Small food and household-goods packers still stack cartons by hand at the end of the line. The work hurts backs, and the shifts are hard to fill. They need a collaborative palletizing robot: an arm with its stand, hand and controls. It takes the place of the person between two 1100 mm square pallets, and works without a fence while people change pallets. In slack weeks the arm is taken off and used at other machines, with other tools held at any angle.

The cases are closed cartons with flat tops. None may fall at a stop or a power cut. The hall is dusty, at times wet, and up to 40 °C. Its concrete floor may be drilled, and air at 6 bar is on hand.

The maker builds packing machinery and plans 100 a year. Tooling must pay back over a few hundred pieces a year, and the deburring drum takes nothing longer than 300 mm.

| Target | Value |
|---|---|
| Reach | 1750 mm |
| Payload with hand | 20 kg, cases to 15 kg |
| Smallest case top | 450 × 300 mm |
| Height of case tops | 400 to 1700 mm above the floor |
| Rate | 300 cases an hour |
| Floor space of the stand | 850 × 1650 mm |
| Mass | at most 360 kg |
| Supply | 230 V single phase, 750 W mean |
| Protection of the arm | IP54 |
| People noticed | on all four sides |
| Tool face | ISO 9409-1-80-6-M8 |
| Arm's mount | six M10 and two 8 mm pins on a 210 mm circle |
| Works cost | 35 000 euro |

## Design

## What the far corner of a pallet asks

The pallets begin 425 mm from the middle of the gap. I set their rear edges 430 behind the column's axis, which leaves a free corner for a sensor. The farthest case then has its centre 1375 out and 445 forward, so √(1375² + 445²) = 1445 mm away.

The hardest load is the level arm at 1750. I estimate 402 Nm at the shoulder for the arm and its hand. A full case adds 15 × 9.81 × 1.75 = 258 Nm, which makes 660 Nm.

## An arm on a fixed column

A gantry over both pallets would be 850 + 2 × 1100 = 3050 mm wide, would block the trucks, and could not go to another machine. A four-axis arm keeps its hand level and costs less, but cannot tilt other tools. So the arm has six axes.

Its lengths add up to the reach: 862 + 728.7 + 159.3 = 1750. The upper arm lies 254 beside the base axis and the forearm 42, so the links fold side by side and the elbow turns 160° each way before they meet.

A lifting column would be a seventh axis. With the arm mounted at 1280 the shoulder is at 1516. For a case top at 400, the hand and wrist put the first wrist axis at 634, or 882 below the shoulder. The arm still reaches √(1590.7² − 882²) + 159 = 1483 forward, and 1497 with its 201 side offset. That covers 1445, so the column is fixed.

## Three sizes of one joint

Every joint is a row on a hollow shaft: crossed roller bearing, strain wave gear of 100:1, frameless motor, brake, two encoder rings and a drive board. A planetary gear with 5 arcminutes of play would let the hand move 2.5 mm at full reach.

One size throughout would save drawings, but the bearing, gear, motor and brake of a large joint weigh 7.7 kg against 1.2 for a small one. Three large ones at the wrist would add about 3 × 6.5 × 9.81 × 1.6 = 306 Nm to the shoulder. So there are three sizes. At 80% efficiency they give:

- **Base and shoulder:** the shoulder needs 660 Nm. The motor holds 8.7 × 100 × 0.8 = 696, and the brake 1100. The gear bears 484 as a mean and 738 as a peak.
- **Elbow:** an estimated 274 Nm needed. The motor gives 288 for long and the gear 281, the gear's peak is 433, and the brake holds 500.
- **Wrists:** an estimated 51 Nm needed. The motor gives 66, the gear 64 with a peak of 107, and the brake 120.

The shoulder's gear therefore limits steady work with full cases to about 1500, where its mean load is ∛((566³ + 345³) / 2) = 481 Nm. That would still cover the pallet. The controller also slows a full case on its way down: to 20°/s at 1750 and 75°/s at 1320.

When the shoulder's brake slips at 1100 Nm, the base's output bearing sees a couple of about 1100 / 0.14 = 7.9 kN across its rollers. It is made to order, so its maker must confirm this.

## Housings, tubes and clamps

A year needs 200 large, 100 medium and 300 small housings. Die-casting tools would not pay back, so they are sand-cast in A356 on one core, with walls of 5, 4.5 and 4 mm, and machined from three sides. The opening under the lid also lets the core out. The lids are moulded in PC-ABS, with draft in their screw wells. Whether three moulds pay back at 100 to 300 lids a year has to be costed.

The link tubes are turned from 6061-T6. The upper one is thinnest over its elbow flange, with 3 mm of wall. Even the whole 660 Nm would give only 660 000 / 54 000 = 12.2 MPa there, and three times that, 37, at the edge of a pin hole. 6061-T6 bears about 97 in fatigue. Flanges are bonded into the tubes and cross-pinned.

Modules join by pairs of half clamps in 7075-T6 that draw in a 15° lip. One 8 mm dowel sets the angle on the large size. Alone it would take 1100 / 0.059 = 18.6 kN when the brake slips, so friction between the faces must carry most of the torque.

## Holding a carton by its top

Side grippers need room between cases. Four 80 mm suction cups would pull 800 N at 40 kPa, but one cup over an open seam spoils the vacuum for all. I use a foam pad with thirty cells of 28 mm, each behind a 1.2 mm hole, so an open cell leaks little. At 40 kPa the cells hold 30 × 616 mm² × 0.04 = 739 N, five times the weight of a full case.

Two ejectors make the vacuum. Their supply valves are open without power, so a power cut leaves the suction on while the air lasts. The hand's plate and block are milled from 6061-T6.

## A stand that cannot turn

A hard stop can twist the stand with 1100 Nm. Without the two scanner guards, 331 kg stand on the feet with a full case, and friction gives about 331 × 9.81 × 0.3 × 0.59 = 575 Nm. Ballast would have to nearly double the mass, far over 360 kg. Instead each of the four levelling feet has a lug with a 12 mm floor anchor, which takes 1100 / (4 × 0.56) = 490 N of shear.

The base is a 10 mm deck on 70 mm deep bars. The column is a 242 × 6 tube. Both are welded from sawn and laser-cut S235, which needs no dies or moulds. Parts over the drum's 300 mm, such as the deck, the column, the boxes' sheets, the link tubes and the hand plate, must be deburred by hand. The arm's seat is milled after welding, because the heat pulls it out of flat.

## Wires inside, air outside

Power and signal wires run through the joints' hollow shafts. The wrist's bore is 11.5 mm, so the 12 mm air hose must stay outside. It slides in clips on four straps. Its loop allows the base 215° either way, and the software limits follow that.

One scanner on the nose watches the front. It stands 565 forward and the pallets reach 670, so loaded pallets hide a strip before them that is (670 − 565) × 1100 / 425 = 272 deep at the outer corners. Moved 115 forward, to 680, it would see along both front edges, and its face at 680 + 95 / 2 = 728 would still lie within the nose, which ends at 745. A second, in a steel guard at the right pallet's rear corner, watches the right side and the rear. The left pallet's outer side would lie in the shadow of these two, and a wall or barrier there would be a fence. So a third stands in a mirrored guard at that pallet's rear corner, with its axis 1565 from the middle of the gap. The pallet ends at 425 + 1100 = 1525, so the scanner sees along the whole side. It takes 10 / 24 = 0.42 A on top of the 1.5 A set aside for two scanners, the pendant and the light ring, so the controller's 24 V output gives 2 A. Near people the arm slows, then stops and is held by its motors. After an emergency stop the brakes' current is cut within 0.5 s, and their springs close them.

## Building and repairing it

The base is levelled and anchored, then column and boxes go on. In each joint the round flexspline is meshed first, and the motor brings the wave generator in from behind. That way the fitter can see that the gear is centred. Finished modules are clamped on from the foot outward while the harness is fed through. Lids go on once the arm is wired, and taking one off opens the way to the drive board and the harness's plugs.

## The brief, line by line

- **Reach:** met, 1750 mm.
- **Payload:** 20 kg with the hand isn't shown for steady work out to 1500, where 481 against the gear's 484 Nm rests on an estimate. It is missed for steady work at 1750, where a full case exceeds the gear's mean torque but stays under its peak. Is 1500 enough for the buyer? If not, the shoulder needs a gear that bears ∛((660³ + 402³) / 2) = 561 Nm as a mean, with the hand full one way and empty the other, in a larger and heavier joint.
- **Smallest case:** met. The cells span 324 × 172 mm.
- **Heights:** the far corner, 1445 away, is met at 400 with 1497 and at 1700 with √(1590.7² − 418²) + 159 = 1694. Clearance round the nearest cases is to be tested.
- **Rate:** to be tested, with the slower lowering.
- **Floor space:** met, 760 × 1495 mm. The two scanners in guards stand apart.
- **Mass:** 323 kg as drawn. Whether the air receiver and any larger shoulder joint stay within the 37 kg left is to be checked.
- **Supply:** the controller is rated for 230 V and 750 W. The mean draw is to be tested.
- **IP54 and 40 °C:** to be tested.
- **People noticed:** missed close before loaded pallets, which hide a strip up to 272 mm deep from the scanner on the nose. It must move 115 forward. The two in guards watch the sides and the rear.
- **No dropped case:** missed when a power cut also stops the compressor, and otherwise to be tested. The valves keep the suction on as long as there is air, but the grip in a hard stop and the holding time without air are unproven. A power cut can stop the compressor too, so the stand needs an air receiver behind a check valve. Its size has to be worked out from the ejectors' air use and the time it takes to get the case down safely.
- **No fence:** not shown. The scanners' fields have to be sized from the arm's stopping distance, and it must be settled whether the arm can work at one pallet while people change the other.
- **Tool face and mount:** met, with six M8 and an 8 mm pin on an 80 mm circle, and six M10 and two 8 mm pins on a 210 mm circle.
- **Other machines:** open. The arm comes off, but its controller sits in the stand's cabinet. How it is run and made safe elsewhere has to be worked out.
- **Cost:** not costed. The parts must be priced against the 35 000 euro before release. Sand castings, shared joint parts and a stand without dies or moulds serve it. The third scanner adds to it.

The thinnest margins are at the shoulder's gear, with 481 against 484 Nm at 1500, at the elbow, where the gear gives 281 and the motor 288 against 274 Nm, and at the shoulder's motor, 696 against 660. All these loads are estimates, and must be worked out from the parts' masses before release. The slip torque of the clamps also has to be proved before the first delivery.

## Open points

The model that follows doesn't have these yet:


- **Air reserve for the hand:** holds up the release.
- **Stronger shoulder gear:** holds up the release, unless the buyer accepts 1500 and the mean load worked out there stays within 484 Nm.
- **Nose scanner 115 further forward:** holds up the release.

design.py (build123d, millimetres) builds the pieces and their assembly, and ends with product, the parts list, where each made piece names the folder of its shop programs. Its other words: bodies: what moves as one, the first standing still; joins: how the copies of a body hold; joints: a tree, each at 0 in the pose drawn; stops: copies that meet at the end of a range; couples: gears, screws, belts and cables; cables: drawn only; order: each copy with the way it comes from, and how far; show: about six seconds of the product at work; stands: false if it is held, hung or bolted down; mounted: what a wall, door or bench holds; yearly: how many are made in a year; spec: the ratings, loads, sizes and flows of such a product; drives: what moves each axis; tools: tool points with their payload. Part 1 of 4:

FILE: design.py
"""Collaborative case palletizer: a six-axis arm of 20 kg and 1750 mm on a column, with a foam vacuum hand."""

import math
from collections import defaultdict
from functools import cache
from typing import NamedTuple

from build123d import *


# ---------------------------------------------------------------- axes and pose
MOUNT_Z = 1280  # the arm's foot above the floor
SHOULDER_HEIGHT = 236.3
UPPER_ARM = 862
FOREARM = 728.7
WRIST_OFFSET = 201  # J5 beside the plane of J1
WRIST_STEP = 159.3  # from J4 to J6
FLANGE_DROP = 154.3  # from J5 to the tool face
SWING, RISE, FALL = -10.5, 25.3, 59.8  # base turned, upper arm above level, forearm below level

# ---------------------------------------------------------------- standard sizes
PITCH = {3: 0.5, 4: 0.7, 5: 0.8, 6: 1, 8: 1.25, 10: 1.5, 12: 1.75, 16: 2}
CORE = {3: 2.5, 4: 3.3, 5: 4.2, 6: 5, 8: 6.8, 10: 8.5, 12: 10.2, 16: 14}
CLEAR = {3: 3.4, 4: 4.5, 5: 5.5, 6: 6.6, 8: 9, 10: 11, 12: 13.5}
HEAD = {3: 5.5, 4: 7, 5: 8.5, 6: 10, 8: 13, 10: 16}  # ISO 4762
KEY = {3: 2.5, 4: 3, 5: 4, 6: 5, 8: 6, 10: 8}
SINK = {3: 6, 4: 7.5, 5: 9.5, 6: 11, 8: 14, 10: 18}
HEXAGON = {6: (10, 5.2), 12: (18, 7.5), 16: (24, 14.8)}  # across flats, height
SLIP, WIDE_SLIP = 0.02, 0.05  # off the radius of a pilot; the wider one in the castings
FINE = 0.005  # off the radius of the fine-turned pilots of a gear: its splines are centred within 0.035, its wave generator within 0.025 of run-out
BOND = 0.05  # glue line
TIGHT = 0.01  # on the radius of a press seat that carries no torque
EDGE = 0.5  # lead-in chamfer
PIN_TRAVEL = 1  # a clocking pin's slot is this much longer than wide
GASKET, GASKET_GAP = 1, 0.8  # sheet, and the gap that is kept for it

# ---------------------------------------------------------------- sizes that all joints share
RATIO = 100
FULLNESS = 6  # how square a housing's corner is; 0.71 would be a plain pipe bend
CORE_FILLET = 3
LID_TILT = 30
LID_OUTLINE = (0.92, 0.85, 0.78, 0.82, 0.9, 0.91, 0.91)  # in housing radii, every 30 degrees from the port's side
LID_SCREW_ANGLES, LID_BOSS = (45, 135, 225, 315), 10  # bosses under the rim keep their threads blind
LID_EDGE, LID_RIM, LID_LAND, LID_FLOOR, LID_COLLAR = 1.5, 1.5, 4, 2, 3
LID_GASKET, LID_GAP = 2, 1.2  # soft closed-cell EPDM foam (25 kPa at a quarter's squeeze), and the gap that the lid's collars keep for it
GATE_NOTCH, GATE_NOTCH_R = 0.6, 8  # in the gasket's edge, under the lid's gate
CLAMP_TAPER, RING_STRETCH = 15, 0.021
# A clamp can close by 1.2 on its radius, which draws the lips 0.32 together: the faces' tolerances take 0.15 of that at most, and the give under preload 0.12.
CLAMP_SPLIT, CLAMP_ROOM = 4, 1.2
BOARD_T, BOARD_X = 1.6, 3  # a drive board's middle lies toward the port
STANDOFF_ANGLES, HEAD_ANGLES = (60, 180, 300), (180, 0)  # the two channels' read heads face each other
THROAT_LEAD = 1.5  # leads the motor case's spigot into the gear case
TIE_ANGLES = (0, 90, 180, 292.5)  # the motor's long screws; one stands off the pitch, so that it goes on one way only
MOTOR_LEAD_ANGLE, BRAKE_LEAD_ANGLE = 120, 240
EAR_T, STUD, HEAD_T = 2, 8, 3  # brake's ears, standoffs' studs, encoder head
SPIGOT_H, CASE_PIN, CASE_PLAY = 2, 3, 0.1  # the gear case's spigot and dowel in the output bearing, and its room in the housing
SEAL_LAND = 1.5  # the wave generator's face for the V-ring, ahead of the shaft's end
MOTOR_FLANGE = 3  # the motor case's wall between its spigot and its sleeve
ROTOR_RIM, ROTOR_HUB, ROTOR_WEB, ROTOR_FILLET = 8, 3, 6, 3  # the large rotor's magnets with their yoke, its hub, and the web between them
BUSH_LEN, HOLDER_Z = 8, 2  # a cable bush, and the height of the housing's one over the board
HOLDER_WALL, HOLDER_FLOOR, HOLDER_FOOT, HOLDER_ARM = 2.5, 1.6, 4.4, (5, 3.5, 7)  # an arm's width, underside and top
WIRE_BEND = 3.7  # radius of the harness's bends, in wire diameters


class Size:
    """One size of joint. z runs along its axis from the output face; the side port lies along +x."""

    def __init__(s, name, **sizes):
        s.name = name
        s.__dict__.update(sizes)
        s.gap = s.band / 2 + 0.5  # shells end this far from a connection
        s.bend = s.radius + 4
        s.cone = (s.lip_r - s.neck_r) * math.tan(math.radians(CLAMP_TAPER))
        s.lid_height = round(0.56 * s.radius)
        s.bearing_end = s.bearing_z + s.bearing_w
        s.shoulder_z = s.bearing_end + s.flange_t
        s.boss_z = s.bearing_z + s.ring_screw[1] + s.ring_screw[0] + 3
        s.cup_z = s.bearing_z - 1 + s.pilot_h
        s.spline_end = s.cup_z + s.gear_len
        s.spline_z = s.spline_end - s.spline_w
        s.web_end = s.spline_end + s.web
        s.split_z = s.web_end - MOTOR_FLANGE  # where the motor case meets the gear case
        s.throat_r = s.cup_r + 1  # the gear case's bore, which passes the wave generator
        s.ball_z = s.web_end - 1 - s.ball_w
        s.stack_z = s.web_end + 1 + s.winding
        s.stack_end = s.stack_z + s.stack
        s.cover_z = s.stack_end + s.winding + 1
        s.case_end = s.cover_z + s.cover_pilot
        s.cover_end = s.cover_z + s.ball_w + 2
        s.board_z = s.cover_end + EAR_T + s.standoff
        s.board_top = s.board_z + BOARD_T
        s.code_end = s.board_z - HEAD_T - 0.5
        s.shaft_end = s.code_end - s.code_t - 0.5
        s.brake_end = s.shaft_end - s.code_t - 0.5
        s.hub_z = s.brake_end - 7
        s.track_r = s.journal + 2.5  # between the two encoder rings, and the middle of their read heads
        s.tail_r = max(s.lead_r, s.air_r + 2 + s.lead / 4)  # where the motor's leads leave its winding
        s.slot_r = max(s.lead_r, s.tail_r - 2)


# Outside: radius, drop (output face to the port's axis), side (axis to the port's face), band and dome.
# grip is what the seats of wave generator and brake disc are larger than their bores, on the radius.
# lead_slot passes the motor's plug, and tube_bore the harness's two, one after the other.
# parts: the size of the board's fittings; onward: that of the power socket for the wire tube's harness. power and signal: their first pins, at +y for the wire tube, at -y for the port.
# torque is the gear's: the cubic mean over a cycle, and the peak of each cycle.
# The level arm at 1750 asks 402 Nm of it empty and 660 with a 15 kg case. For the mean of 484, steady work takes full cases out to 1500, and 8.3 kg to 1750.
# So that 738 Nm stop it in 0.5 s, the controller lowers a full case at 20 degrees a second at 1750 and at 75 at 1320; the empty hand runs at the full 120.
# The elbow's rotor, 69 across and 30 long, gives 3.6 Nm at 16 kPa: 3.6 x 100 x 0.8 = 288 Nm for good, where the level forearm with a full case asks 274.
LARGE = Size(
    "Large", radius=89, drop=146, side=108, band=16, dome=17, wall=5, rim=13, rim_t=7, lid_wall=2.5,
    ring_t=2, lip_r=73, neck_r=67.5, lip_t=4.5, pilot_r=50, pilot_h=4, port_wall=16,
    clamp_screw=(6, 25), clamp_r=79.5, clamp_seat=10, dowel=8, dowel_r=59,
    bearing_r=85, bearing_bore=54, bearing_split=70, bearing_w=30, bearing_z=18, flange_t=6, spigot_r=74,
    ring_r=79, ring_screw=(6, 50), output_r=60, output_screw=(6, 25),
    gear=40, gear_len=53, cup_r=51, spline_r=67.5, spline_w=17, spline_ring=60, spline_screw=(6, 30),
    hub_r=32, hub_t=8, hub_ring=25, hub_screw=(10, 20), hub_bore=16, tube_r=14, tube_bore=12,
    case_r=71, sleeve_r=71, web=18, seal_r=26, ball_r=26, ball_w=7, journal=20, shaft_bore=15.5,
    stator_r=62.5, air_r=46, rotor_seat=24, stack=42, winding=5, cover_pilot=3, cover_ring=66.5, cover_screw=(4, 16), tie_screw=(4, 75),
    brake_r=38, standoff=30, standoff_r=43, lead_r=42.5, lead=6, lead_slot=(25, 10.5), code_t=3, wire=3.2, harness=7,
    board_r=52, board_bore=15.5, parts="Large", onward="Large", power=(27, 11.5), signal=(36, 25),
    motor=(8.7, 17), torque=(484, 738), speed=120, brake=(11, 10), grip=0.02, v_ring=(4, 6),
    grams=dict(outer=1600, inner=1350, spline=800, cup=290, wave=560, stator=1680, rotor=930, brake=480, disc=55))
MEDIUM = Size(
    "Medium", radius=78, drop=123, side=104, band=14, dome=15, wall=4.5, rim=13, rim_t=7, lid_wall=2.5,
    ring_t=2, lip_r=61.5, neck_r=56.5, lip_t=4, pilot_r=42, pilot_h=3, port_wall=15,
    clamp_screw=(5, 20), clamp_r=68.5, clamp_seat=8, dowel=6, dowel_r=49.5,
    bearing_r=71, bearing_bore=44, bearing_split=58, bearing_w=24, bearing_z=16, flange_t=5, spigot_r=61.5,
    ring_r=66, ring_screw=(5, 40), output_r=50, output_screw=(5, 20),
    gear=32, gear_len=44, cup_r=41, spline_r=55, spline_w=14, spline_ring=50, spline_screw=(5, 25),
    hub_r=27, hub_t=6, hub_ring=20, hub_screw=(8, 16), hub_bore=13, tube_r=11, tube_bore=9,
    case_r=58.5, sleeve_r=58.5, web=17, seal_r=21, ball_r=21, ball_w=7, journal=15, shaft_bore=12,
    stator_r=50, air_r=35, rotor_seat=24, stack=30, winding=4, cover_pilot=3, cover_ring=54, cover_screw=(4, 16), tie_screw=(4, 60),
    brake_r=38, standoff=25, standoff_r=43, lead_r=42.5, lead=5, lead_slot=(25, 10.5), code_t=3, wire=2.2, harness=4.8,
    board_r=52, board_bore=12, parts="Large", onward="Small", power=(27, 11.5), signal=(36, 25),
    motor=(3.6, 7), torque=(281, 433), speed=150, brake=(5, 8), grip=0.02, v_ring=(4, 6),
    grams=dict(outer=850, inner=780, spline=420, cup=165, wave=310, stator=890, rotor=440, brake=400, disc=55))
SMALL = Size(
    "Small", radius=50, drop=91, side=68.3, band=11, dome=11, wall=4, rim=11.5, rim_t=4, lid_wall=2,
    ring_t=1.5, lip_r=39, neck_r=35.5, lip_t=3.2, pilot_r=24, pilot_h=2.5, port_wall=11,
    clamp_screw=(4, 16), clamp_r=44, clamp_seat=5.5, dowel=4, dowel_r=30,
    bearing_r=45, bearing_bore=27, bearing_split=36.5, bearing_w=18, bearing_z=12, flange_t=4, spigot_r=39,
    ring_r=42, ring_screw=(3, 30), output_r=31, output_screw=(3, 16),
    gear=20, gear_len=33.5, cup_r=25.5, spline_r=35, spline_w=7.5, spline_ring=31, spline_screw=(3, 12),
    hub_r=16.5, hub_t=4, hub_ring=12, hub_screw=(5, 10), hub_bore=7.5, tube_r=7, tube_bore=5.75,
    case_r=37.5, sleeve_r=37.5, web=11.5, seal_r=13, ball_r=13.5, ball_w=4, journal=10, shaft_bore=7.5,
    stator_r=31, air_r=22, rotor_seat=12, stack=18, winding=3, cover_pilot=2, cover_ring=34, cover_screw=(3, 10), tie_screw=(3, 40),
    brake_r=22, standoff=18, standoff_r=26, lead_r=25.5, lead=3.5, lead_slot=(15.5, 7), code_t=2.5, wire=2.2, harness=4.8,
    board_r=33, board_bore=8, parts="Small", onward="Small", power=(14, 8.5), signal=(20, 19.5),
    motor=(0.83, 1.8), torque=(64, 107), speed=210, brake=(1.2, 8), grip=0.015, v_ring=(3, 4.5),
    grams=dict(outer=270, inner=240, spline=110, cup=50, wave=70, stator=225, rotor=130, brake=70, disc=18))
SIZES = (LARGE, MEDIUM, SMALL)
RING_SCREWS, HUB_SCREWS, COVER_SCREWS = 16, 8, 4

# What is soldered to the boards: each socket's box with its plug in it, and its pins' holes and pitch (plus lies toward +y).
# Power: XT60PW and XT30PW; motors: MR60 and MR30
FITTINGS = {"Large": dict(angled=(28.5, 15.6, 8.4), power_pins=(2.7, -7.2), motor=(8, 21, 24), motor_pins=(3.6, 6.5), brake=(4, 6, 6), head=(13, 10)),
            "Small": dict(angled=(23.5, 10.3, 5.3), power_pins=(1.9, 5), motor=(5.4, 12, 16), motor_pins=(1.9, 3.5), brake=(4, 6, 6), head=(9, 8))}
SIGNAL_LEN, SIGNAL_H, SIGNAL_PITCH, PIN_SETBACK = 12, 5, 2, 1.5  # DF11 right-angle sockets, and how far a socket reaches behind its first pins
# The heat bridge under a large board's transistors, with x outward through the motor's socket
BRIDGE_X, BRIDGE_W, BRIDGE_H = (28, 53), 48, LARGE.board_z - LARGE.cover_end - GASKET_GAP
BRIDGE_STEP, BRIDGE_WINDOW, BRIDGE_CORNER, BRIDGE_SCREW = (41, 24), (38, 23), 3, (47, 17.75)  # over the brake: to x, height; round the socket: from x, width

# ---------------------------------------------------------------- links
UPPER_PLANE = LARGE.drop + LARGE.side
FORE_PLANE = WRIST_OFFSET - SMALL.drop - SMALL.side
ELBOW_LEG = UPPER_PLANE - FORE_PLANE - MEDIUM.drop
UPPER_TUBE = UPPER_ARM - LARGE.side - MEDIUM.side
FORE_TUBE = FOREARM - ELBOW_LEG - SMALL.side
UPPER_BORE, FORE_BORE = 74, 46.5  # radii
# The flanges that are bonded into the tubes' ends: size, radius and length of the plug
PLUGS = {"shoulder": (LARGE, 77, 30), "upper elbow": (MEDIUM, 75, 28), "fore elbow": (MEDIUM, 68, 25), "wrist": (SMALL, 47.5, 20)}
# Their wall, and the two cross pins that clock and keep each: diameter, how deep they lie in the plug, and angle to either side of the flange's dowel
PLUG_WALL, PLUG_PINS, PLUG_PIN_ANGLE = 3.5, {"shoulder": (8, 8), "upper elbow": (4, 5.5), "fore elbow": (6, 4.5), "wrist": (4, 6)}, 100
STRAP_W, STRAP_T, STRAP_REACH, CLIP_W = 20, 1.5, 28, 14
SADDLE, SADDLE_T, STRAP_SLOT = (24, 27), 2, (2, 21)  # a clip's saddle round and along the link, its walls, and the strap's slot
HOSE = 12

FOOT_R, FOOT_RING, FOOT_SEAT, FOOT_PIN = 122.5, 105, 14, 8  # six M10 on a 210 circle and two pins
FOOT_SLOT = 10  # the second pin stands in a slot of this length
FOOT_H = SHOULDER_HEIGHT - LARGE.drop
LIGHT_Z, LIGHT_SEAT, LIGHT_LEAD = 62, 74, 80

TOOL_LEN = FLANGE_DROP - SMALL.drop
SENSOR_T, TOOL_PLATE_T = 16, 14
TOOL_BODY = TOOL_LEN - SENSOR_T - TOOL_PLATE_T
TOOL_ROOF, TOOL_ROOM, TOOL_STANDOFF, TOOL_SOCKET_Z = 12, 36, 6, -24
TOOL_BOARD_R, TOOL_POWER, TOOL_SIGNAL = 34, (14, -9), (2.5, -20)  # the harness's sockets, on top
SENSOR_PLUG, TOOL_LEAD_PLUG = (-16, -17), (-9, -26)  # the sockets underneath
TOOL_SOCKET_SIZE = (12, 12, 14.5, 20)  # thread, which passes its lead's plug, its length, flange and height
SENSOR_RING, SENSOR_HUB, SENSOR_RELIEF, SENSOR_SCREW, SENSOR_PIN = 43, 38, 0.6, 32, 4  # only the sensor's raised hub touches the tool plate
TOOL_RING, TOOL_PILOT, TOOL_PIN = 40, 25, 8  # ISO 9409-1-80-6-M8

# ---------------------------------------------------------------- hand
ADAPTER_T = 30
BLOCK = (100, 200, 30)
BLOCK_SCREW = 15  # each way from the middle
BLOCK_PINS, BLOCK_PIN_LEN = {6: (34, 0), 4: (-34, 0)}, 40  # two unequal dowels through the block, so that the hand goes on one way only
PLATE = (400, 230, 10)
FOAM, FOAM_T, FOAM_ACCESS = (PLATE[0] - 4, PLATE[1] - 4), 10, SINK[6] + 2
BLOCK_R, PLATE_R, FOAM_R, POCKET_R = 4, 8, 6, 9  # corners
EJECTOR, EJECTOR_X, EJECTOR_SCREW = (120, 200, 40), 112, (53, 93)
CHAMBER, REBATE_W = (92, 172, 5), 4  # under each ejector, and the seat of its gasket
REBATE = (CHAMBER[0] + 2 * REBATE_W, CHAMBER[1] + 2 * REBATE_W)
SUCTION_PITCH, SUCTION_COUNT, SUCTION_D, FOAM_HOLE = (36, 36), (3, 5), 1.2, 28  # holes so narrow that a cell beside the case leaks only 10 l/min
FITTING_Y, INLET, EJECTOR_FACE_SCREW = -70, (-36, 75, 12), (35, 28)

# ---------------------------------------------------------------- stand
DECK_Z, DECK_T, DECK_HALF, DECK_FRONT, DECK_REAR = 85, 10, 380, -580, 750
NOSE_HALF, NOSE_FRONT, NOSE_CUT = 182, -745, 34
KEEL_T, KEEL_H = 6, 70
RAIL_W, RAIL_H = 50, 30
FEET_Y = (-300, 650)
# A stop of the loaded arm turns the stand with 1100 Nm and tips it with 300 Nm more than its weight holds: 500 N of shear and 250 N of pull on each anchor.
ANCHOR, ANCHOR_LEN, ANCHOR_LUG, ANCHOR_ACCESS = 12, 80, (60, 40, 4), 30  # each foot's lug lies inward, under a plugged hole in the deck
PAD = (2 * (NOSE_HALF - KEEL_T), 300, 20)
COLUMN_D, COLUMN_WALL = 242, 6
SOLE, SOLE_T, SOLE_BOLT = 290, 15, (125, 80)
CAP_D, CAP_T, CAP_SKIM = 260, 19, 1  # the arm's seat is milled flat within 0.05 once the column is welded, and stays bare
# The arm's socket is an angled M23 one: thread and its length, barrel, height of its axis, plug, and the plug's end from the thread's axis
BASE_THREAD, BASE_BARREL, BASE_AXIS, BASE_PLUG, BASE_REACH, BASE_SOCKET_Y = (25, 18), 26, 26, 28, 106, 50
GUSSET = (72, 270, 10)
COLUMN_Z = DECK_Z + SOLE_T
COLUMN_LEN = MOUNT_Z - CAP_T - COLUMN_Z
HOSE_Z, CONDUIT_Z, CONDUIT_D = 1210, 450, 33.7
COLUMN_SCREWS = ((270, 1130), (315, 415))  # angle and height of two threads for accessories, with their screws
SHEET, DOOR_DEPTH, BOX_DEPTH = 2, 15, 200
DOOR_GAP, DOOR_SEAL, SEAL_GAP = 3, (10, 3), 2  # a door's rim laps its box by 11, so it can't be lifted while shut; its foam is squeezed by a third
BOXES = {"Cabinet": dict(length=350, height=490, y=-370, z=215, legs=(-480, -300), earth=(108, -100)),
         "Supply box": dict(length=300, height=290, y=300, z=300, legs=(185, 370), earth=(-80, -100))}
CABINET_TOP = BOXES["Cabinet"]["z"] + BOXES["Cabinet"]["height"]
LEG_T, LEG_FLANGE, LEG_HOLE, LEG_TOP, LEG_BRIDGE, LEG_FOOT = 4, 45, 28, 60, 82, 110
CONTROLLER, CONTROLLER_Y, CONTROLLER_SCREW = (168, 451, 150), -5, (65, 200)  # the breaker lies before it, and its leads behind it
TERMINALS, TERMINALS_X, UNIT_SCREW = (50, 90, 50), -20, 30  # for the mains cord, in the supply box
# The main switch and the brakes' release button stand in the cabinet's front wall, at this height over the floor and so far from its back
BREAKER, SWITCH_D, SWITCH_HEIGHT, SWITCH_Z, RELEASE_D, RELEASE_Z, RELEASE_LEN = (50, 90, 70), 30, 676, 80, 22, 148, 35
AIR_UNIT, AIR_SPOT, AIR_SCREW = (100, 50, 60), (70, 70), 35  # outside, on the supply box's back
AIR_VALVE, VALVE_HEIGHT, VALVE_SCREW, VALVE_PORT = (40, 60, 40), 790, 20, (14, 20)  # on the post's front; its ports' place and length
PENDANT, PENDANT_TILT, PENDANT_SCREW = (260, 230, 50), 12, (37.5, 100)
POST_T, POST_W, POST_H, POST_Y, SHELF_T = 6, 110, 180, -505, 3
POST_FOOT, POST_FOOT_AT, POST_FOOT_SCREW = (176, 170), (-8, -456), (72, 69)  # reaches to two walls of the cabinet
SCANNER, SCANNER_Y, SCANNER_EAR = (100, 95, 75), -565, 58
DISPLAY, DISPLAY_Z, BEZEL, SCANNER_SCREW = (58, 2, 36), 40, 5, (26, 9)
GUARD, GUARD_T, GUARD_SPOT = (185, 170, 70), ANCHOR_LUG[2], (1542, 525)  # round the second scanner, on the floor at the right pallet's far corner; the third's is its mirror image on the left
GUARD_SCANNER = {k: Pos(23 * k, 10) * Rot(0, 0, 135 * k) for k in (1, -1)}  # each looks along its pallet's outer side and along the whole rear
GUARD_ANCHORS, GUARD_GLAND = [(-64, -10), (-64, 55)], -58


# ================================================================ helpers
class Holes(NamedTuple):
    """A pattern of holes on a plane whose z points out of the work."""
    on: Plane
    spots: list
    d: float
    depth: float
    tap: float = 0  # depth of the thread; d is then its size
    sink: tuple = (0, 0)  # counterbore: diameter, depth
    ream: bool = False
    through: bool = False
    pitch: float = 0  # fine threads only
    slot: float = 0  # drawn out by this much, along the line to the plane's origin

    @property
    def core(self):
        return self.d - self.pitch if self.pitch else CORE[self.d] if self.tap else self.d


def level(z, way=1):
    return Plane((0, 0, z), x_dir=(1, 0, 0), z_dir=(0, 0, way))


def polar(r, angle):
    return r * math.cos(math.radians(angle)), r * math.sin(math.radians(angle))


def circle(r, count, start=None):
    """Even places on a circle, half a pitch off the x axis unless start is given."""
    return [polar(r, (180 / count if start is None else start) + k * 360 / count) for k in range(count)]


def corners(x, y):
    return [(x, y), (-x, y), (-x, -y), (x, -y)]


def clearance(on, spots, d, depth, sunk=0):
    return Holes(on, spots, CLEAR[d], depth, sink=(SINK[d], sunk) if sunk else (0, 0), through=True)


def tapped(on, spots, d, engaged):
    """Blind threads that take so much of a screw."""
    return Holes(on, spots, d, math.ceil(engaged + 4 * PITCH[d]), tap=engaged + 2 * PITCH[d])


def tapped_through(on, spots, d, depth, pitch=0):
    return Holes(on, spots, d, depth, tap=depth, through=True, pitch=pitch)


def dowel_hole(on, spots, d, depth):
    return Holes(on, spots, d, depth + 1.5, ream=True)


def dowel_slot(on, spots, d, depth):
    """For a pin that only clocks what a pilot or another pin locates."""
    return Holes(on, spots, d, depth + 1, slot=PIN_TRAVEL)


def slot_outline(h, spot):
    with BuildSketch(h.on) as slot:
        with Locations(spot):
            SlotOverall(h.d + h.slot, h.d, rotation=math.degrees(math.atan2(spot[1], spot[0])))
    return slot.sketch


def outline(points, plane=Plane.XZ):
    """A face through points. A third number breaks that corner: a chamfer, or if negative a radius."""
    with BuildSketch() as sketch:
        Polygon(*[p[:2] for p in points], align=None)
        for x, y, size in (p for p in points if len(p) == 3):
            corner = sketch.vertices().sort_by_distance((x, y, 0))[0]
            chamfer(corner, size) if size > 0 else fillet(corner, -size)
    return plane * sketch.face()


def ring(inner, outer, low, high, edge=0):
    """Half section of a plain ring."""
    return outline([(*p, edge) if edge else p for p in ((inner, low), (outer, low), (outer, high), (inner, high))])


@cache
def hole_shape(d, core, depth, tap, sink, through):
    r, mouth = d / 2, max(sink[0], d) / 2
    points = [(0, 0), (mouth, 0)] + [(mouth, -sink[1]), (r, -sink[1])] * bool(sink[0])
    if tap and not through:
        points += [(r, -tap), (core / 2, -tap)]
    points += [(r, -depth), (0, -depth)] if through else [(core / 2, -depth), (0, -depth - core / 2 * math.tan(math.radians(20)))]
    return Solid.revolve(outline(points), 360, Axis.Z)


def drill(*patterns):
    """Cuts patterns of holes in the part that is being built."""
    for h in patterns:
        if h.slot:
            for spot in h.spots:
                extrude(slot_outline(h, spot), h.depth, dir=-h.on.z_dir, mode=Mode.SUBTRACT)
            continue
        with Locations([h.on.location * Pos(*spot) for spot in h.spots]):
            add(hole_shape(h.d, h.core, h.depth, h.tap, h.sink, h.through), mode=Mode.SUBTRACT)


def threads(*patterns):
    """The tapped holes of a bought piece, for the product's list."""
    return [{"male": False, "d": h.d, "pitch": h.pitch or PITCH[h.d], "from": list(h.on.from_local_coords((*spot, 0))),
             "to": list(h.on.from_local_coords((*spot, -h.tap)))} for h in patterns if h.tap for spot in h.spots]


def stud(d, length, pitch=0, top=0):
    return {"male": True, "d": d, "pitch": pitch or PITCH[d], "from": [0, 0, top], "to": [0, 0, top - length]}


STANDING = (Align.CENTER, Align.CENTER, Align.MIN)
HANGING = (Align.CENTER, Align.CENTER, Align.MAX)


# ================================================================ housings and lids
@cache
def pipe_corner(r, bend, drop, fullness):
    """A round section of radius r that flows from +z into +x, about the inner corner (bend, drop - bend)."""
    section = [(1, 0), (1, 1), (0, 1), (-1, 1), (-1, 0), (-1, -1), (0, -1), (1, -1), (1, 0)]
    weights = [[w, w * fullness, w] for w in (1, math.sqrt(0.5), 1)]
    skin = [Face.make_bezier_surface([[(bend - (bend + r * c) * u, r * d, drop - bend + (bend + r * c) * v)
                                       for u, v in ((1, 0), (1, 1), (0, 1))] for c, d in section[k:k + 3]], weights) for k in (0, 2, 4, 6)]
    edges = Shell(skin).edges()
    ends = [edges.group_by(Axis.Z)[0], edges.group_by(Axis.X)[-1]]
    return Solid(Shell(skin + [Face(Wire(end)) for end in ends]))


def port_plane(side, drop):
    return Plane((side, 0, drop), x_dir=(0, 0, 1), z_dir=(1, 0, 0))


def lid_plane(s):
    out = Vector(0, 0, 1).rotate(Axis.Y, -LID_TILT)
    along = Vector(1, 0, 0).rotate(Axis.Y, -LID_TILT)
    return Plane(Vector(0, 0, s.drop) + out * s.lid_height + along * 0.1 * s.radius, x_dir=along, z_dir=out)


def lid_outline(s, inset, scale=1.0):
    radii = LID_OUTLINE + LID_OUTLINE[-2:0:-1]
    return Face(Wire([Edge.make_spline([polar((f * s.radius - inset) * scale, 30 * k) for k, f in enumerate(radii)],
                                       periodic=True, parameters=list(range(len(radii) + 1)))]))


def lid_screws(s):
    reach = lambda k: (LID_OUTLINE[k] + LID_OUTLINE[k + 1]) / 2 * s.radius - s.rim + 4.5
    return [polar(reach(min(a, 360 - a) // 30), a) for a in LID_SCREW_ANGLES]


@cache
def housing_skin(s, front, port):
    """The outer body from z = front to x = port, before the lid's face is cut."""
    with BuildPart() as skin:
        add(pipe_corner(s.radius, s.bend, s.drop, FULLNESS))
        with Locations((0, 0, front)):
            Cylinder(s.radius, s.drop - s.bend - front, align=STANDING)
        with Locations(port_plane(s.bend, s.drop)):
            Cylinder(s.radius, port - s.bend, align=STANDING)
    return skin.part


@cache
def housing_room(s):
    """What the core leaves hollow behind the gear case's shoulder, with the opening under the lid."""
    with BuildPart() as room:
        add(pipe_corner(s.radius - s.wall, s.bend, s.drop, FULLNESS))
        with Locations(port_plane(s.bend, s.drop)):
            Cylinder(s.radius - s.wall, s.side - s.bend, align=STANDING)
        split(bisect_by=port_plane(s.side - s.port_wall, s.drop), keep=Keep.BOTTOM)
        split(bisect_by=lid_plane(s).offset(-s.rim_t), keep=Keep.BOTTOM)
        fillet(room.faces().filter_by(GeomType.PLANE).sort_by(Axis.Z)[1:].edges(), CORE_FILLET)
        split(bisect_by=level(s.boss_z), keep=Keep.TOP)
        fillet(room.faces().sort_by(Axis.Z)[0].edges(), CORE_FILLET - 0.5)
        extrude(lid_plane(s).offset(-s.rim_t) * lid_outline(s, s.rim), 3 * s.rim_t + 12, dir=lid_plane(s).z_dir)
        with Locations([lid_plane(s).location * Pos(*spot) for spot in lid_screws(s)]):
            add(Solid.revolve(outline([(0, 0), (0, -LID_BOSS), (3.6, -LID_BOSS, -2), (4, 0)]), 360, Axis.Z), mode=Mode.SUBTRACT)
    return room.part


def socket_lip(s):
    """The female half of a clamp connection, below its face at z = 0: neck, square lip and pilot bore."""
    return [(s.neck_r, -s.gap), (s.neck_r, -s.lip_t), (s.lip_r, -s.lip_t), (s.lip_r, 0, EDGE), (s.pilot_r, 0, EDGE)]


def plug_lip(s):
    """The male half, above z = 0: pilot, and a lip whose tapered back the clamp draws in."""
    return [(s.pilot_r - WIDE_SLIP, -s.pilot_h, EDGE), (s.pilot_r - WIDE_SLIP, 0), (s.lip_r, 0, EDGE), (s.lip_r, s.lip_t - s.cone), (s.neck_r, s.lip_t)]


def clocking(s, on, turn=0):
    return dowel_hole(on, [polar(s.dowel_r, turn)], s.dowel, s.dowel)


def add_port(s, on):
    """Adds a female connection on this plane to the part that is being built."""
    revolve(on * outline(socket_lip(s) + [(s.pilot_r, -s.gap)]), Axis(on.origin, on.z_dir))
    with Locations(on):
        Cylinder(s.pilot_r, s.port_wall + 1, align=HANGING, mode=Mode.SUBTRACT)


def housing_holes(s):
    d, length = s.ring_screw
    return dict(ring=tapped(level(s.shoulder_z, -1), circle(s.ring_r, RING_SCREWS), d, length - s.bearing_w - s.flange_t),
                dowel=clocking(s, port_plane(s.side, s.drop)),
                lid=tapped(lid_plane(s), lid_screws(s), 3, 8 - LID_FLOOR - LID_GAP))


@cache
def make_housing(s):
    with BuildPart() as housing:
        add(housing_skin(s, s.gap, s.side - s.gap))
        split(bisect_by=lid_plane(s), keep=Keep.BOTTOM)
        add(housing_room(s), mode=Mode.SUBTRACT)
        add_port(s, port_plane(s.side, s.drop))
        revolve(outline([(0, s.gap), (s.bearing_r + EDGE, s.gap), (s.bearing_r, s.gap + EDGE), (s.bearing_r, s.shoulder_z), (s.case_r + 1.5, s.shoulder_z),
                         (s.case_r + 1.5, s.boss_z + 1), (0, s.boss_z + 1)]), Axis.Z, mode=Mode.SUBTRACT)
        drill(*housing_holes(s).values())
    return housing.part


def dome(s, inset, base, height):
    """A low dome over the lid's outline."""
    angles = [math.radians(a) for a in (70, 59, 48, 37, 26, 15, 4)]
    edge = angles[0]
    return Solid.make_loft([(Pos(0, 0, base + height * (math.cos(a) - math.cos(edge)) / (1 - math.cos(edge)))
                             * lid_outline(s, inset, math.sin(a) / math.sin(edge))).outer_wire() for a in angles])


@cache
def lid_skin(s):
    with BuildPart() as skin:
        add(dome(s, LID_EDGE, LID_RIM, s.dome - LID_RIM))
        extrude(lid_outline(s, LID_EDGE), LID_RIM, dir=(0, 0, 1))
    return skin.part


@cache
def lid_room(s):
    with BuildPart() as room:
        add(dome(s, LID_EDGE + LID_LAND, 0, s.dome - s.lid_wall))
        with Locations(*lid_screws(s)):
            Cone(4.4, 4.7, s.dome, align=STANDING, mode=Mode.SUBTRACT)
    return room.part


@cache
def lid_wells(s):
    """The screws' wells and holes, with draft."""
    well = outline([(0, 0), (CLEAR[3] / 2, 0), (CLEAR[3] / 2 + 0.05, LID_FLOOR), (3.1, LID_FLOOR), (3.3, s.dome), (0, s.dome)])
    return [Pos(*spot) * Solid.revolve(well, 360, Axis.Z) for spot in lid_screws(s)]


@cache
def lid_collars(s):
    """They reach through the gasket and seat on the housing. The lid's screws go in dry, at 0.2 Nm."""
    return [Pos(*spot) * Solid.revolve(ring(CLEAR[3] / 2, LID_COLLAR, -LID_GAP, 0), 360, Axis.Z) for spot in lid_screws(s)]


@cache
def make_lid(s):
    with BuildPart() as lid:
        add(lid_skin(s))
        add(lid_room(s), mode=Mode.SUBTRACT)
        add(lid_collars(s))
        add(lid_wells(s), mode=Mode.SUBTRACT)
    return lid.part


@cache
def make_lid_gasket(s):
    with BuildPart() as gasket:
        with BuildSketch():
            add(lid_outline(s, LID_EDGE))
            add(lid_outline(s, s.rim + 0.5), mode=Mode.SUBTRACT)
            with Locations(*lid_screws(s)):
                Circle(LID_COLLAR + 0.2, mode=Mode.SUBTRACT)
            with Locations((LID_EDGE - LID_OUTLINE[-1] * s.radius + GATE_NOTCH - GATE_NOTCH_R, 0)):
                Circle(GATE_NOTCH_R, mode=Mode.SUBTRACT)
        extrude(amount=LID_GASKET)
    return gasket.part


# ================================================================ clamp connections
def clamp_section(s):
    bore, root, half = s.neck_r + CLAMP_ROOM, s.lip_r + CLAMP_ROOM, s.band / 2
    draw = CLAMP_ROOM * math.tan(math.radians(CLAMP_TAPER))
    return outline([(bore, -half), (s.radius - s.ring_t, -half, EDGE), (s.radius - s.ring_t, half, EDGE), (bore, half), (bore, s.lip_t - draw),
                    (root, s.lip_t - s.cone - draw), (root, -s.lip_t), (bore, -s.lip_t)])


def clamp_seats(s):
    """The floors of the recesses for the screw's head and for its tip."""
    return s.clamp_seat, s.clamp_screw[1] - s.clamp_seat


def clamp_holes(s):
    """Each half has one thread and one plain hole, so that two alike make a pair."""
    d = s.clamp_screw[0]
    mouth = math.ceil(math.sqrt((s.radius - s.ring_t) ** 2 - (s.clamp_r - SINK[d] / 2) ** 2))
    on, (head, tip) = Plane((0, mouth, 0), x_dir=(1, 0, 0), z_dir=(0, 1, 0)), [(SINK[d], mouth - seat) for seat in clamp_seats(s)]
    return [Holes(on, [(s.clamp_r, 0)], CLEAR[d], mouth, sink=head, through=True), Holes(on, [(-s.clamp_r, 0)], d, mouth, tap=mouth, sink=tip, through=True)]


@cache
def make_half_clamp(s):
    with BuildPart() as clamp:
        revolve(clamp_section(s), Axis.Z)
        split(bisect_by=Plane.XZ.offset(-CLAMP_SPLIT / 2), keep=Keep.BOTTOM)
        with Locations(*[(k * (s.clamp_r + 10), seat, 0) for k, seat in zip((1, -1), clamp_seats(s))]):
            Box(20, s.radius, SINK[s.clamp_screw[0]], align=(Align.CENTER, Align.MIN, Align.CENTER), mode=Mode.SUBTRACT)
        drill(*clamp_holes(s))
    return clamp.part


def flat_ring_bore(s):
    return round((s.radius - s.ring_t) * (1 - RING_STRETCH), 1)


@cache
def make_flat_ring(s):
    """Drawn at its free size, sunk into the clamp; stretched on, it stands as much proud of the shells"""
    with BuildPart() as band:
        revolve(ring(flat_ring_bore(s), s.radius, -s.band / 2, s.band / 2), Axis.Z)
    return band.part


def wear_ring_section(s):
    """It shields the output bearing, and is captive between the bearing's screws and the clamp."""
    r, end = s.bearing_r + 4.5 * TIGHT, s.bearing_z - s.ring_screw[0] - 0.3
    return outline([(r - 4, s.gap - 0.4), (r, s.gap - 0.4), (r, end, EDGE), (r - 4, end)])


@cache
def make_wear_ring(s):
    with BuildPart() as wear_ring:
        revolve(wear_ring_section(s), Axis.Z)
    return wear_ring.part


# ================================================================ the drive in each joint
def output_flange_section(s):
    pilot = s.bearing_bore - FINE
    return outline([(s.hub_bore, -s.pilot_h, EDGE), *plug_lip(s), (s.neck_r, s.bearing_z - 1, EDGE), (pilot, s.bearing_z - 1), (pilot, s.cup_z, EDGE), (s.hub_bore, s.cup_z, EDGE)])


def output_flange_holes(s):
    d = s.output_screw[0]
    return dict(bearing=clearance(level(0, -1), circle(s.output_r, RING_SCREWS), d, s.bearing_z - 1, d + 0.5),
                dowel=clocking(s, level(0, -1)),
                cup=tapped(level(s.cup_z), circle(s.hub_ring, HUB_SCREWS), s.hub_screw[0], s.hub_screw[1] - s.hub_t))


@cache
def make_output_flange(s):
    with BuildPart() as flange:
        revolve(output_flange_section(s), Axis.Z)
        drill(*output_flange_holes(s).values())
    return flange.part


def wire_tube_section(s):
    """Its collar is the flexspline's pilot, and its far end carries the output encoder's ring."""
    front, seat, collar, end, step = -s.pilot_h - 1.5, s.hub_bore - 2 * FINE, s.cup_z + s.hub_t, s.board_top + 1, s.code_end - s.code_t
    return outline([(s.tube_bore, front, EDGE), (s.hub_bore + 1.5, front, 0.3), (s.hub_bore + 1.5, -s.pilot_h), (seat, -s.pilot_h), (seat, collar),
                    (s.tube_r, collar + seat - s.tube_r), (s.tube_r, step), (s.tube_r - 0.5 - SLIP, step), (s.tube_r - 0.5 - SLIP, end, 0.3), (s.tube_bore, end, 0.3)])


@cache
def make_wire_tube(s):
    with BuildPart() as tube:
        revolve(wire_tube_section(s), Axis.Z)
    return tube.part


@cache
def make_cable_bush(s):
    """One grips the harness in the wire tube's mouth and one in the holder, so that it twists between them and not at a plug."""
    with BuildPart() as bush:
        revolve(ring(s.harness / 2 + 0.1, 1.03 * s.tube_bore, 0, BUSH_LEN, EDGE), Axis.Z)
    return bush.part


def holder_holes(s):
    top = HOLDER_ARM[2]
    return clearance(level(top), standoff_spots(s.standoff_r)[::2], 3, top, top - HOLDER_FLOOR)


@cache
def make_harness_holder(s):
    """Stands on the board under two of its screws, and reaches over its parts with an eye behind the wire tube's end."""
    width, low, high = HOLDER_ARM
    with BuildPart() as holder:
        with BuildSketch(level(low)):
            for angle in STANDOFF_ANGLES[::2]:
                with PolarLocations((s.tube_bore + 1 + s.standoff_r) / 2, 1, angle):
                    Rectangle(s.standoff_r - s.tube_bore - 1, width)
        extrude(amount=high - low)
        revolve(ring(s.tube_bore, s.tube_bore + HOLDER_WALL, HOLDER_Z, HOLDER_Z + BUSH_LEN, EDGE), Axis.Z)
        with Locations(*holder_holes(s).spots):
            Cylinder(HOLDER_FOOT, high, align=STANDING)
        drill(holder_holes(s))
    return holder.part


def race(s, play):
    """The crossed rollers' track between the two rings of the output bearing."""
    r, z, half = s.bearing_split + play, s.bearing_z + s.bearing_w / 2, s.bearing_w / 8
    return [(r, z - half), (r + half, z), (r, z + half)]


def outer_ring_holes(s):
    return clearance(level(s.bearing_z, -1), circle(s.ring_r, RING_SCREWS), s.ring_screw[0], s.bearing_w)


@cache
def make_output_bearing_outer(s):
    with BuildPart() as outer:
        track = race(s, 0.05)
        recess = s.bearing_end - SPIGOT_H - 0.2
        revolve(outline([(track[0][0], s.bearing_z), *track, (track[0][0], recess), (s.spigot_r, recess), (s.spigot_r, s.bearing_end, 0.3),
                         (s.bearing_r - WIDE_SLIP, s.bearing_end, EDGE), (s.bearing_r - WIDE_SLIP, s.bearing_z, EDGE)]), Axis.Z)
        drill(outer_ring_holes(s), Holes(level(s.bearing_end), [(s.ring_r, 0)], CLEAR[CASE_PIN], CASE_PIN + 1))  # the dowel only lines up the screw holes
    return outer.part


def inner_ring_holes(s):
    d, length = s.output_screw
    return tapped(level(s.bearing_z - 1, -1), circle(s.output_r, RING_SCREWS), d, length - (s.bearing_z - 1.5 - d))


@cache
def make_output_bearing_inner(s):
    with BuildPart() as inner:
        revolve(outline([(s.bearing_bore, s.bearing_z - 1, EDGE), (s.bearing_split, s.bearing_z - 1), *race(s, 0),
                         (s.bearing_split, s.bearing_end - 1), (s.bearing_bore, s.bearing_end - 1, EDGE)]), Axis.Z)
        drill(inner_ring_holes(s))
    return inner.part


def flexspline_holes(s):
    return clearance(level(s.cup_z + s.hub_t), circle(s.hub_ring, HUB_SCREWS), s.hub_screw[0], s.hub_t)


@cache
def make_flexspline(s):
    """A thin cup."""
    z, mouth, skin = s.cup_z, s.spline_end - 1, 0.8
    with BuildPart() as cup:
        revolve(outline([(s.hub_bore, z), (s.hub_r, z), (s.hub_r, z + 1), (s.cup_r, z + 1, -2), (s.cup_r, s.spline_z), (s.cup_r + 0.9, s.spline_z), (s.cup_r + 0.9, mouth),
                         (s.cup_r - skin, mouth), (s.cup_r - skin, z + 1 + skin, -1.2), (s.hub_r, z + 1 + skin), (s.hub_r, z + s.hub_t), (s.hub_bore, z + s.hub_t)]), Axis.Z)
        drill(flexspline_holes(s))
    return cup.part


def circular_spline_holes(s):
    return clearance(level(s.spline_z, -1), circle(s.spline_ring, RING_SCREWS), s.spline_screw[0], s.spline_w)


@cache
def make_circular_spline(s):
    with BuildPart() as spline:
        revolve(ring(s.cup_r + 1, s.spline_r - FINE, s.spline_z, s.spline_end, 0.3), Axis.Z)
        drill(circular_spline_holes(s))
    return spline.part


@cache
def make_wave_generator(s):
    """The cam's hub and web, and the thin bearing round it. The hub reaches over the shaft's end, as one flat face for the V-ring."""
    low, high, r = s.spline_z, s.spline_end - 1, s.cup_r - 0.9
    hub, rim, dish = s.journal + 3, 0.74 * r, s.spline_w / 4
    with BuildPart() as generator:
        revolve(outline([(s.journal - 1, low - 0.3), (s.shaft_bore, low - 0.3), (s.shaft_bore, low - SEAL_LAND), (hub, low - SEAL_LAND), (hub + 1, low + dish), (rim - 1, low + dish), (rim, low), (r, low, EDGE), (r, high, EDGE), (s.journal - 1, high, 0.3)]), Axis.Z)
    return generator.part


def ball_lip(s):
    """The radius of a shoulder that touches only a ball bearing's outer ring."""
    return s.ball_r - 0.35 * (s.ball_r - s.journal)


def gear_case_section(s):
    """Open behind the circular spline, so that the wave generator goes in last, with the motor, into a flexspline that is already in mesh."""
    inside, spigot, tip, rim = s.bearing_split + 0.5, s.spigot_r - FINE, s.bearing_end - SPIGOT_H, s.bearing_r - CASE_PLAY
    return outline([(s.spline_r, s.bearing_end, EDGE), (inside, s.bearing_end), (inside, tip), (spigot, tip, 0.3), (spigot, s.bearing_end),
                    (rim, s.bearing_end, EDGE), (rim, s.shoulder_z, EDGE), (s.case_r, s.shoulder_z), (s.case_r, s.split_z, EDGE),
                    (s.throat_r, s.split_z, THROAT_LEAD), (s.throat_r, s.spline_end), (s.spline_r, s.spline_end)])


def tie_spots(s):
    return [polar(s.cover_ring, a) for a in TIE_ANGLES]

def gear_case_holes(s):
    return dict(ring=clearance(level(s.bearing_end, -1), circle(s.ring_r, RING_SCREWS), s.ring_screw[0], s.flange_t),
                pin=Holes(level(s.bearing_end, -1), [(s.ring_r, 0)], CASE_PIN, s.flange_t, ream=True, through=True),
                spline=tapped_through(level(s.spline_end, -1), circle(s.spline_ring, RING_SCREWS), s.spline_screw[0], s.split_z - s.spline_end),
                ties=tapped(level(s.split_z), tie_spots(s), s.tie_screw[0], s.tie_screw[1] - s.cover_end + s.split_z))


@cache
def make_gear_case(s):
    with BuildPart() as case:
        revolve(gear_case_section(s), Axis.Z)
        drill(*gear_case_holes(s).values())
    return case.part


def motor_case_section(s):
    """Its spigot centres it in the gear case. The bearing's seat is N7, and is warmed to 80 C to take it."""
    spigot, seat, seal_end = s.throat_r - FINE, s.ball_r - TIGHT, s.spline_end + s.ball_w
    return outline([(s.seal_r, s.spline_end, EDGE), (spigot, s.spline_end, EDGE), (spigot, s.split_z), (s.sleeve_r, s.split_z),
                    (s.sleeve_r, s.case_end, EDGE), (s.stator_r, s.case_end, EDGE), (s.stator_r, s.stack_z), (s.stator_r - 1.5, s.stack_z), (s.stator_r - 1.5, s.web_end),
                    (seat, s.web_end, EDGE), (seat, s.ball_z), (ball_lip(s), s.ball_z), (ball_lip(s), seal_end), (s.seal_r, seal_end)])


def motor_case_holes(s):
    return dict(cover=tapped(level(s.case_end), circle(s.cover_ring, COVER_SCREWS), s.cover_screw[0], s.cover_screw[1] - s.cover_end + s.case_end),
                ties=clearance(level(s.case_end), tie_spots(s), s.tie_screw[0], s.case_end - s.split_z))


@cache
def make_motor_case(s):
    with BuildPart() as case:
        revolve(motor_case_section(s), Axis.Z)
        drill(*motor_case_holes(s).values())
    return case.part


def motor_cover_section(s):
    pilot, seat, floor = s.stator_r - FINE, s.ball_r - TIGHT, s.cover_z + s.ball_w + 0.2
    return outline([(seat, s.cover_z, EDGE), (pilot, s.cover_z, EDGE), (pilot, s.case_end), (s.sleeve_r, s.case_end, EDGE), (s.sleeve_r, s.cover_end, EDGE),
                    (ball_lip(s), s.cover_end), (ball_lip(s), floor), (seat, floor)])


def standoff_spots(r):
    return [polar(r, a) for a in STANDOFF_ANGLES]


def motor_cover_holes(s):
    top, depth = level(s.cover_end), s.cover_end - s.cover_z
    holes = dict(case=clearance(top, circle(s.cover_ring, COVER_SCREWS), s.cover_screw[0], depth),
                 ties=clearance(top, tie_spots(s), s.tie_screw[0], depth),
                 brake=tapped_through(top, standoff_spots(s.standoff_r), 3, depth))
    if s is LARGE:
        holes["bridge"] = tapped_through(top, [tuple(Vector(spot).rotate(Axis.Z, MOTOR_LEAD_ANGLE))[:2] for spot in bridge_holes().spots], 4, depth)
    return holes


def lead_slot(s, inset=0):
    """The way out for the motor's plug and leads."""
    with BuildSketch(level(s.cover_z)) as slot:
        with PolarLocations(s.slot_r, 1, MOTOR_LEAD_ANGLE):
            SlotOverall(*[size - 2 * inset for size in s.lead_slot], rotation=90)
    return slot.sketch


@cache
def make_motor_cover(s):
    with BuildPart() as cover:
        revolve(motor_cover_section(s), Axis.Z)
        extrude(lead_slot(s), s.cover_end - s.cover_z, mode=Mode.SUBTRACT)
        drill(*motor_cover_holes(s).values())
    return cover.part


@cache
def make_lead_sleeve(s):
    """Lines the slot that the motor's leads leave by. It is split, and goes in once their plug has passed."""
    with BuildPart() as sleeve:
        extrude(lead_slot(s, SLIP), s.cover_end - s.cover_z)
        extrude(lead_slot(s, 0.5), s.cover_end - s.cover_z, mode=Mode.SUBTRACT)
    return sleeve.part


def bridge_holes():
    x, y = BRIDGE_SCREW
    return clearance(level(BRIDGE_H), [(x, y), (x, -y)], 4, BRIDGE_H, BRIDGE_H - 23)


@cache
def make_heat_bridge():
    """Stands on the motor cover and reaches over the brake. It takes the power stage's 11 W to the housing at a rise of about 25 K."""
    (inner, outer), (step_x, step_h), (window_x, window_w) = BRIDGE_X, BRIDGE_STEP, BRIDGE_WINDOW
    with BuildPart() as bridge:
        extrude(outline([(step_x, 0), (outer, 0), (outer, BRIDGE_H), (inner, BRIDGE_H), (inner, step_h), (step_x, step_h)]), BRIDGE_W / 2, both=True)
        with BuildSketch():
            with Locations((outer, 0)):
                RectangleRounded(2 * (outer - window_x), window_w, BRIDGE_CORNER)
        extrude(amount=BRIDGE_H, mode=Mode.SUBTRACT)
        drill(bridge_holes())
    return bridge.part


@cache
def make_thermal_pad():
    with BuildPart() as pad:
        with Locations((BRIDGE_X[0], 0, BRIDGE_H)):
            Box(BRIDGE_WINDOW[0] - BRIDGE_X[0], BRIDGE_W, GASKET, align=(Align.MIN, Align.CENTER, Align.MIN))
    return pad.part


def motor_shaft_section(s):
    """From the front: seats of wave generator, seal and bearing, rotor, rear bearing, brake hub and encoder ring."""
    journal, stop, collar, code_z = s.journal + TIGHT / 2, s.journal + 1, s.rotor_seat + 2, s.shaft_end - s.code_t
    return outline([(s.shaft_bore, s.spline_z, 0.3), (s.journal - 1 + s.grip, s.spline_z, 0.3), (s.journal - 1 + s.grip, s.spline_end - 1), (journal, s.spline_end - 1, 0.3),
                    (journal, s.ball_z + s.ball_w), (stop, s.ball_z + s.ball_w), (stop, s.stack_z - 2.5), (collar, s.stack_z - 2.5, 0.3), (collar, s.stack_z), (s.rotor_seat - SLIP, s.stack_z),
                    (s.rotor_seat - SLIP, s.stack_end + 1, EDGE), (stop, s.stack_end + 1), (stop, s.cover_z), (journal, s.cover_z), (journal, s.hub_z),
                    (s.journal - 0.5 + s.grip, s.hub_z), (s.journal - 0.5 + s.grip, code_z), (s.journal - 1 - SLIP, code_z), (s.journal - 1 - SLIP, s.shaft_end, 0.3), (s.shaft_bore, s.shaft_end, 0.3)])


@cache
def make_motor_shaft(s):
    with BuildPart() as shaft:
        revolve(motor_shaft_section(s), Axis.Z)
    return shaft.part


@cache
def make_stator(s):
    r, coil, bore = s.stator_r - SLIP, s.stator_r - 2, s.air_r + 2
    low, high = s.stack_z - s.winding, s.stack_end + s.winding
    with BuildPart() as stator:
        revolve(outline([(s.air_r, s.stack_z), (bore, s.stack_z), (bore, low, -2), (coil, low, 1), (coil, s.stack_z), (r, s.stack_z, 0.3), (r, s.stack_end),
                         (coil, s.stack_end), (coil, high, 0.3), (bore, high, -2), (bore, s.stack_end), (s.air_r, s.stack_end)]), Axis.Z)
    return stator.part


@cache
def make_rotor(s):
    r, recess = s.air_r - 0.5, (s.stack - ROTOR_WEB) / 2
    with BuildPart() as rotor:
        revolve(ring(s.rotor_seat, r, s.stack_z, s.stack_end, 0.3), Axis.Z)
        if s is LARGE:
            for face in (s.stack_z, s.stack_end):
                revolve(ring(s.rotor_seat + ROTOR_HUB, r - ROTOR_RIM, face - recess, face + recess, -ROTOR_FILLET), Axis.Z, mode=Mode.SUBTRACT)
    return rotor.part


@cache
def make_ball_ring(s, outer):
    split_r = s.journal + 0.32 * (s.ball_r - s.journal)
    with BuildPart() as bearing:
        revolve(ring(split_r + 0.05, s.ball_r, 0, s.ball_w, 0.2) if outer else ring(s.journal, split_r, 0, s.ball_w, 0.2), Axis.Z)
    return bearing.part


@cache
def make_shaft_seal(s):
    z, w, heel = s.spline_end, s.ball_w, s.seal_r - 1
    with BuildPart() as seal:
        revolve(outline([(s.seal_r, z), (s.seal_r, z + w, 0.3), (s.journal + 0.5, z + w), (s.journal, z + 0.3 * w), (s.journal + 0.9, z + 0.2 * w),
                         (s.journal + 1.3, z + w - 1), (heel, z + w - 1), (heel, z)]), Axis.Z)
    return seal.part


@cache
def make_v_ring(s):
    """Grips the wire tube; its lip runs on the wave generator's face, and keeps the gear's grease out of the hollow shaft."""
    (high, wide), r, face = s.v_ring, s.tube_r, s.spline_z - SEAL_LAND
    back, bore, waist = face - wide, 0.97 * r, face - 0.4 * wide
    with BuildPart() as v_ring:
        revolve(outline([(bore, back, 0.3), (r + 0.6 * high, back), (r + high, waist - 0.5), (r + 0.3 * high, waist), (r + high, face - 0.3), (r + high - 0.3, face + 0.2),
                         (bore, waist + 0.6)]), Axis.Z)
    return v_ring.part


@cache
def make_brake(s):
    """Magnet, springs, armature and end plate, with three ears and the boss that the lead leaves by."""
    bore, disc = s.journal + 3.5, s.hub_z + 3
    with BuildPart() as brake:
        with BuildSketch(level(s.cover_end)):
            with PolarLocations(s.standoff_r - 2, 3, STANDOFF_ANGLES[0]):
                SlotOverall(12, 8)
            with PolarLocations(s.lead_r - 2, 1, BRAKE_LEAD_ANGLE):
                SlotOverall(10, 6)
        extrude(amount=EAR_T)
        revolve(outline([(bore, s.cover_end), (s.brake_r, s.cover_end), (s.brake_r, s.brake_end, EDGE), (bore, s.brake_end), (bore, disc + 2.1),
                         (s.brake_r - 2, disc + 2.1), (s.brake_r - 2, disc - 0.1), (bore, disc - 0.1)]), Axis.Z)
        drill(clearance(level(s.cover_end + EAR_T), standoff_spots(s.standoff_r), 3, EAR_T))
    return brake.part


@cache
def make_brake_disc(s):
    bore, hub, disc = s.journal - 0.5, s.journal + 3, s.hub_z + 3
    with BuildPart() as brake_disc:
        revolve(outline([(bore, s.hub_z, 0.2), (hub, s.hub_z), (hub, disc), (s.brake_r - 3, disc), (s.brake_r - 3, disc + 2), (hub, disc + 2), (hub, s.brake_end), (bore, s.brake_end)]), Axis.Z)
    return brake_disc.part


@cache
def make_motor_code_ring(s):
    bore, low, r = s.journal - 1, s.shaft_end - s.code_t, s.track_r + 0.5
    with BuildPart() as code_ring:
        revolve(outline([(bore, low), (r + 4, low), (r + 4, s.code_end, 0.3), (r, s.code_end), (r, s.shaft_end), (bore, s.shaft_end)]), Axis.Z)
    return code_ring.part


@cache
def make_output_code_ring(s):
    with BuildPart() as code_ring:
        revolve(ring(s.tube_r - 0.5, s.track_r - 0.5, s.code_end - s.code_t, s.code_end, 0.2), Axis.Z)
    return code_ring.part


def power_pins(name):
    """Minus, then plus."""
    return [(0, k * FITTINGS[name]["power_pins"][1] / 2) for k in (-1, 1)]


def harness_sockets(s, side):
    """Size and place of the power socket, and place of the signal socket: side is 1 for the wire tube's harness, -1 for the port's."""
    return s.onward if side > 0 else s.parts, *[(x, side * y) for x, y in (s.power, s.signal)]


@cache
def make_drive_board(s):
    hole, pitch = FITTINGS[s.parts]["motor_pins"]
    with BuildPart() as drive_board:
        with BuildSketch():
            with Locations((BOARD_X, 0)):
                Circle(s.board_r)
            Circle(s.board_bore, mode=Mode.SUBTRACT)
            with Locations(*standoff_spots(s.standoff_r)):
                Circle(1.6, mode=Mode.SUBTRACT)
            for name, spot, _ in (harness_sockets(s, side) for side in (1, -1)):
                with Locations(spot), Locations(*power_pins(name)):
                    Circle(FITTINGS[name]["power_pins"][0] / 2, mode=Mode.SUBTRACT)
            with PolarLocations(s.lead_r, 1, MOTOR_LEAD_ANGLE), GridLocations(0, pitch, 1, 3):
                Circle(hole / 2, mode=Mode.SUBTRACT)
        extrude(amount=BOARD_T)
    return drive_board.part


@cache
def make_socket(name, kind):
    """A board's socket with its plug in it. The plug's section is keyed by its corners; the XT30's is 10.8 across them."""
    x, y, z = FITTINGS[name][kind]
    mating, thick, middle = (Axis.X, z, x / 2 - PIN_SETBACK) if kind == "angled" else (Axis.Z, x, 0)
    with BuildPart() as socket:
        with Locations((middle, 0)):
            Box(x, y, z, align=STANDING)
        chamfer(socket.edges().filter_by(mating).group_by(Axis.Y)[-1], thick / 4)
        fillet(socket.edges().filter_by(mating).group_by(Axis.Y)[0], thick / 4)
    return socket.part


@cache
def make_signal_socket(poles):
    """Two rows, with its plug in it."""
    with BuildPart() as socket:
        with Locations((SIGNAL_LEN / 2 - PIN_SETBACK, 0)):
            Box(SIGNAL_LEN, (poles / 2 + 1) * SIGNAL_PITCH, SIGNAL_H, align=STANDING)
    return socket.part


@cache
def make_encoder_head(name):
    with BuildPart() as head:
        Box(*FITTINGS[name]["head"], HEAD_T, align=STANDING)
    return head.part


def standoff_hole(length):
    return Holes(level(length), [(0, 0)], 3, min(length, 8) - 0.8, tap=min(length, 8) - 1)


@cache
def make_standoff(length):
    with BuildPart() as standoff:
        with BuildSketch():
            RegularPolygon(2.5, 6, major_radius=False, rotation=30)
        extrude(amount=length)
        Cylinder(1.5, min(length, STUD), align=HANGING)
        drill(standoff_hole(length))
    return standoff.part


# ================================================================ links
UPPER_ENDS, FORE_ENDS = ("shoulder", "upper elbow"), ("fore elbow", "wrist")


def plug_pins(end, on=Location(), face=0):
    """The reamed cross holes at one end of a link, drilled from this radius; or else in the flange, from its plug."""
    (s, r, length), (d, _) = PLUGS[end], PLUG_PINS[end]
    face = face or r
    planes = [Plane(on * Rot(0, 0, k * PLUG_PIN_ANGLE) * Pos(face, 0, s.gap + 0.6 * length) * Rot(0, 90, 0)) for k in (1, -1)]
    return [Holes(plane, [(0, 0)], d, face - r + PLUG_WALL + 0.5, ream=True, through=True) for plane in planes]


def tube_pins(ends, length):
    """Those of both ends are made in one jig, which sets the link's two axes parallel."""
    return [h for end, on in zip(ends, (Location(), Pos(0, 0, length) * Rot(180, 0, 0))) for h in plug_pins(end, on, PLUGS[end][0].radius + 0.5)]


def upper_tube_section():
    (_, near, near_len), (_, far, far_len) = PLUGS["shoulder"], PLUGS["upper elbow"]
    start, end = LARGE.gap, UPPER_TUBE - MEDIUM.gap
    return outline([(near, start, EDGE), (LARGE.radius, start, EDGE), (LARGE.radius, 16, -20), (81, 48, -160), (MEDIUM.radius, 125, -1200), (MEDIUM.radius, end, EDGE),
                    (far, end, EDGE), (far, end - far_len), (UPPER_BORE, end - far_len), (UPPER_BORE, start + near_len), (near, start + near_len)])


@cache
def make_upper_tube():
    with BuildPart() as tube:
        revolve(upper_tube_section(), Axis.Z)
        drill(*tube_pins(UPPER_ENDS, UPPER_TUBE))
    return tube.part
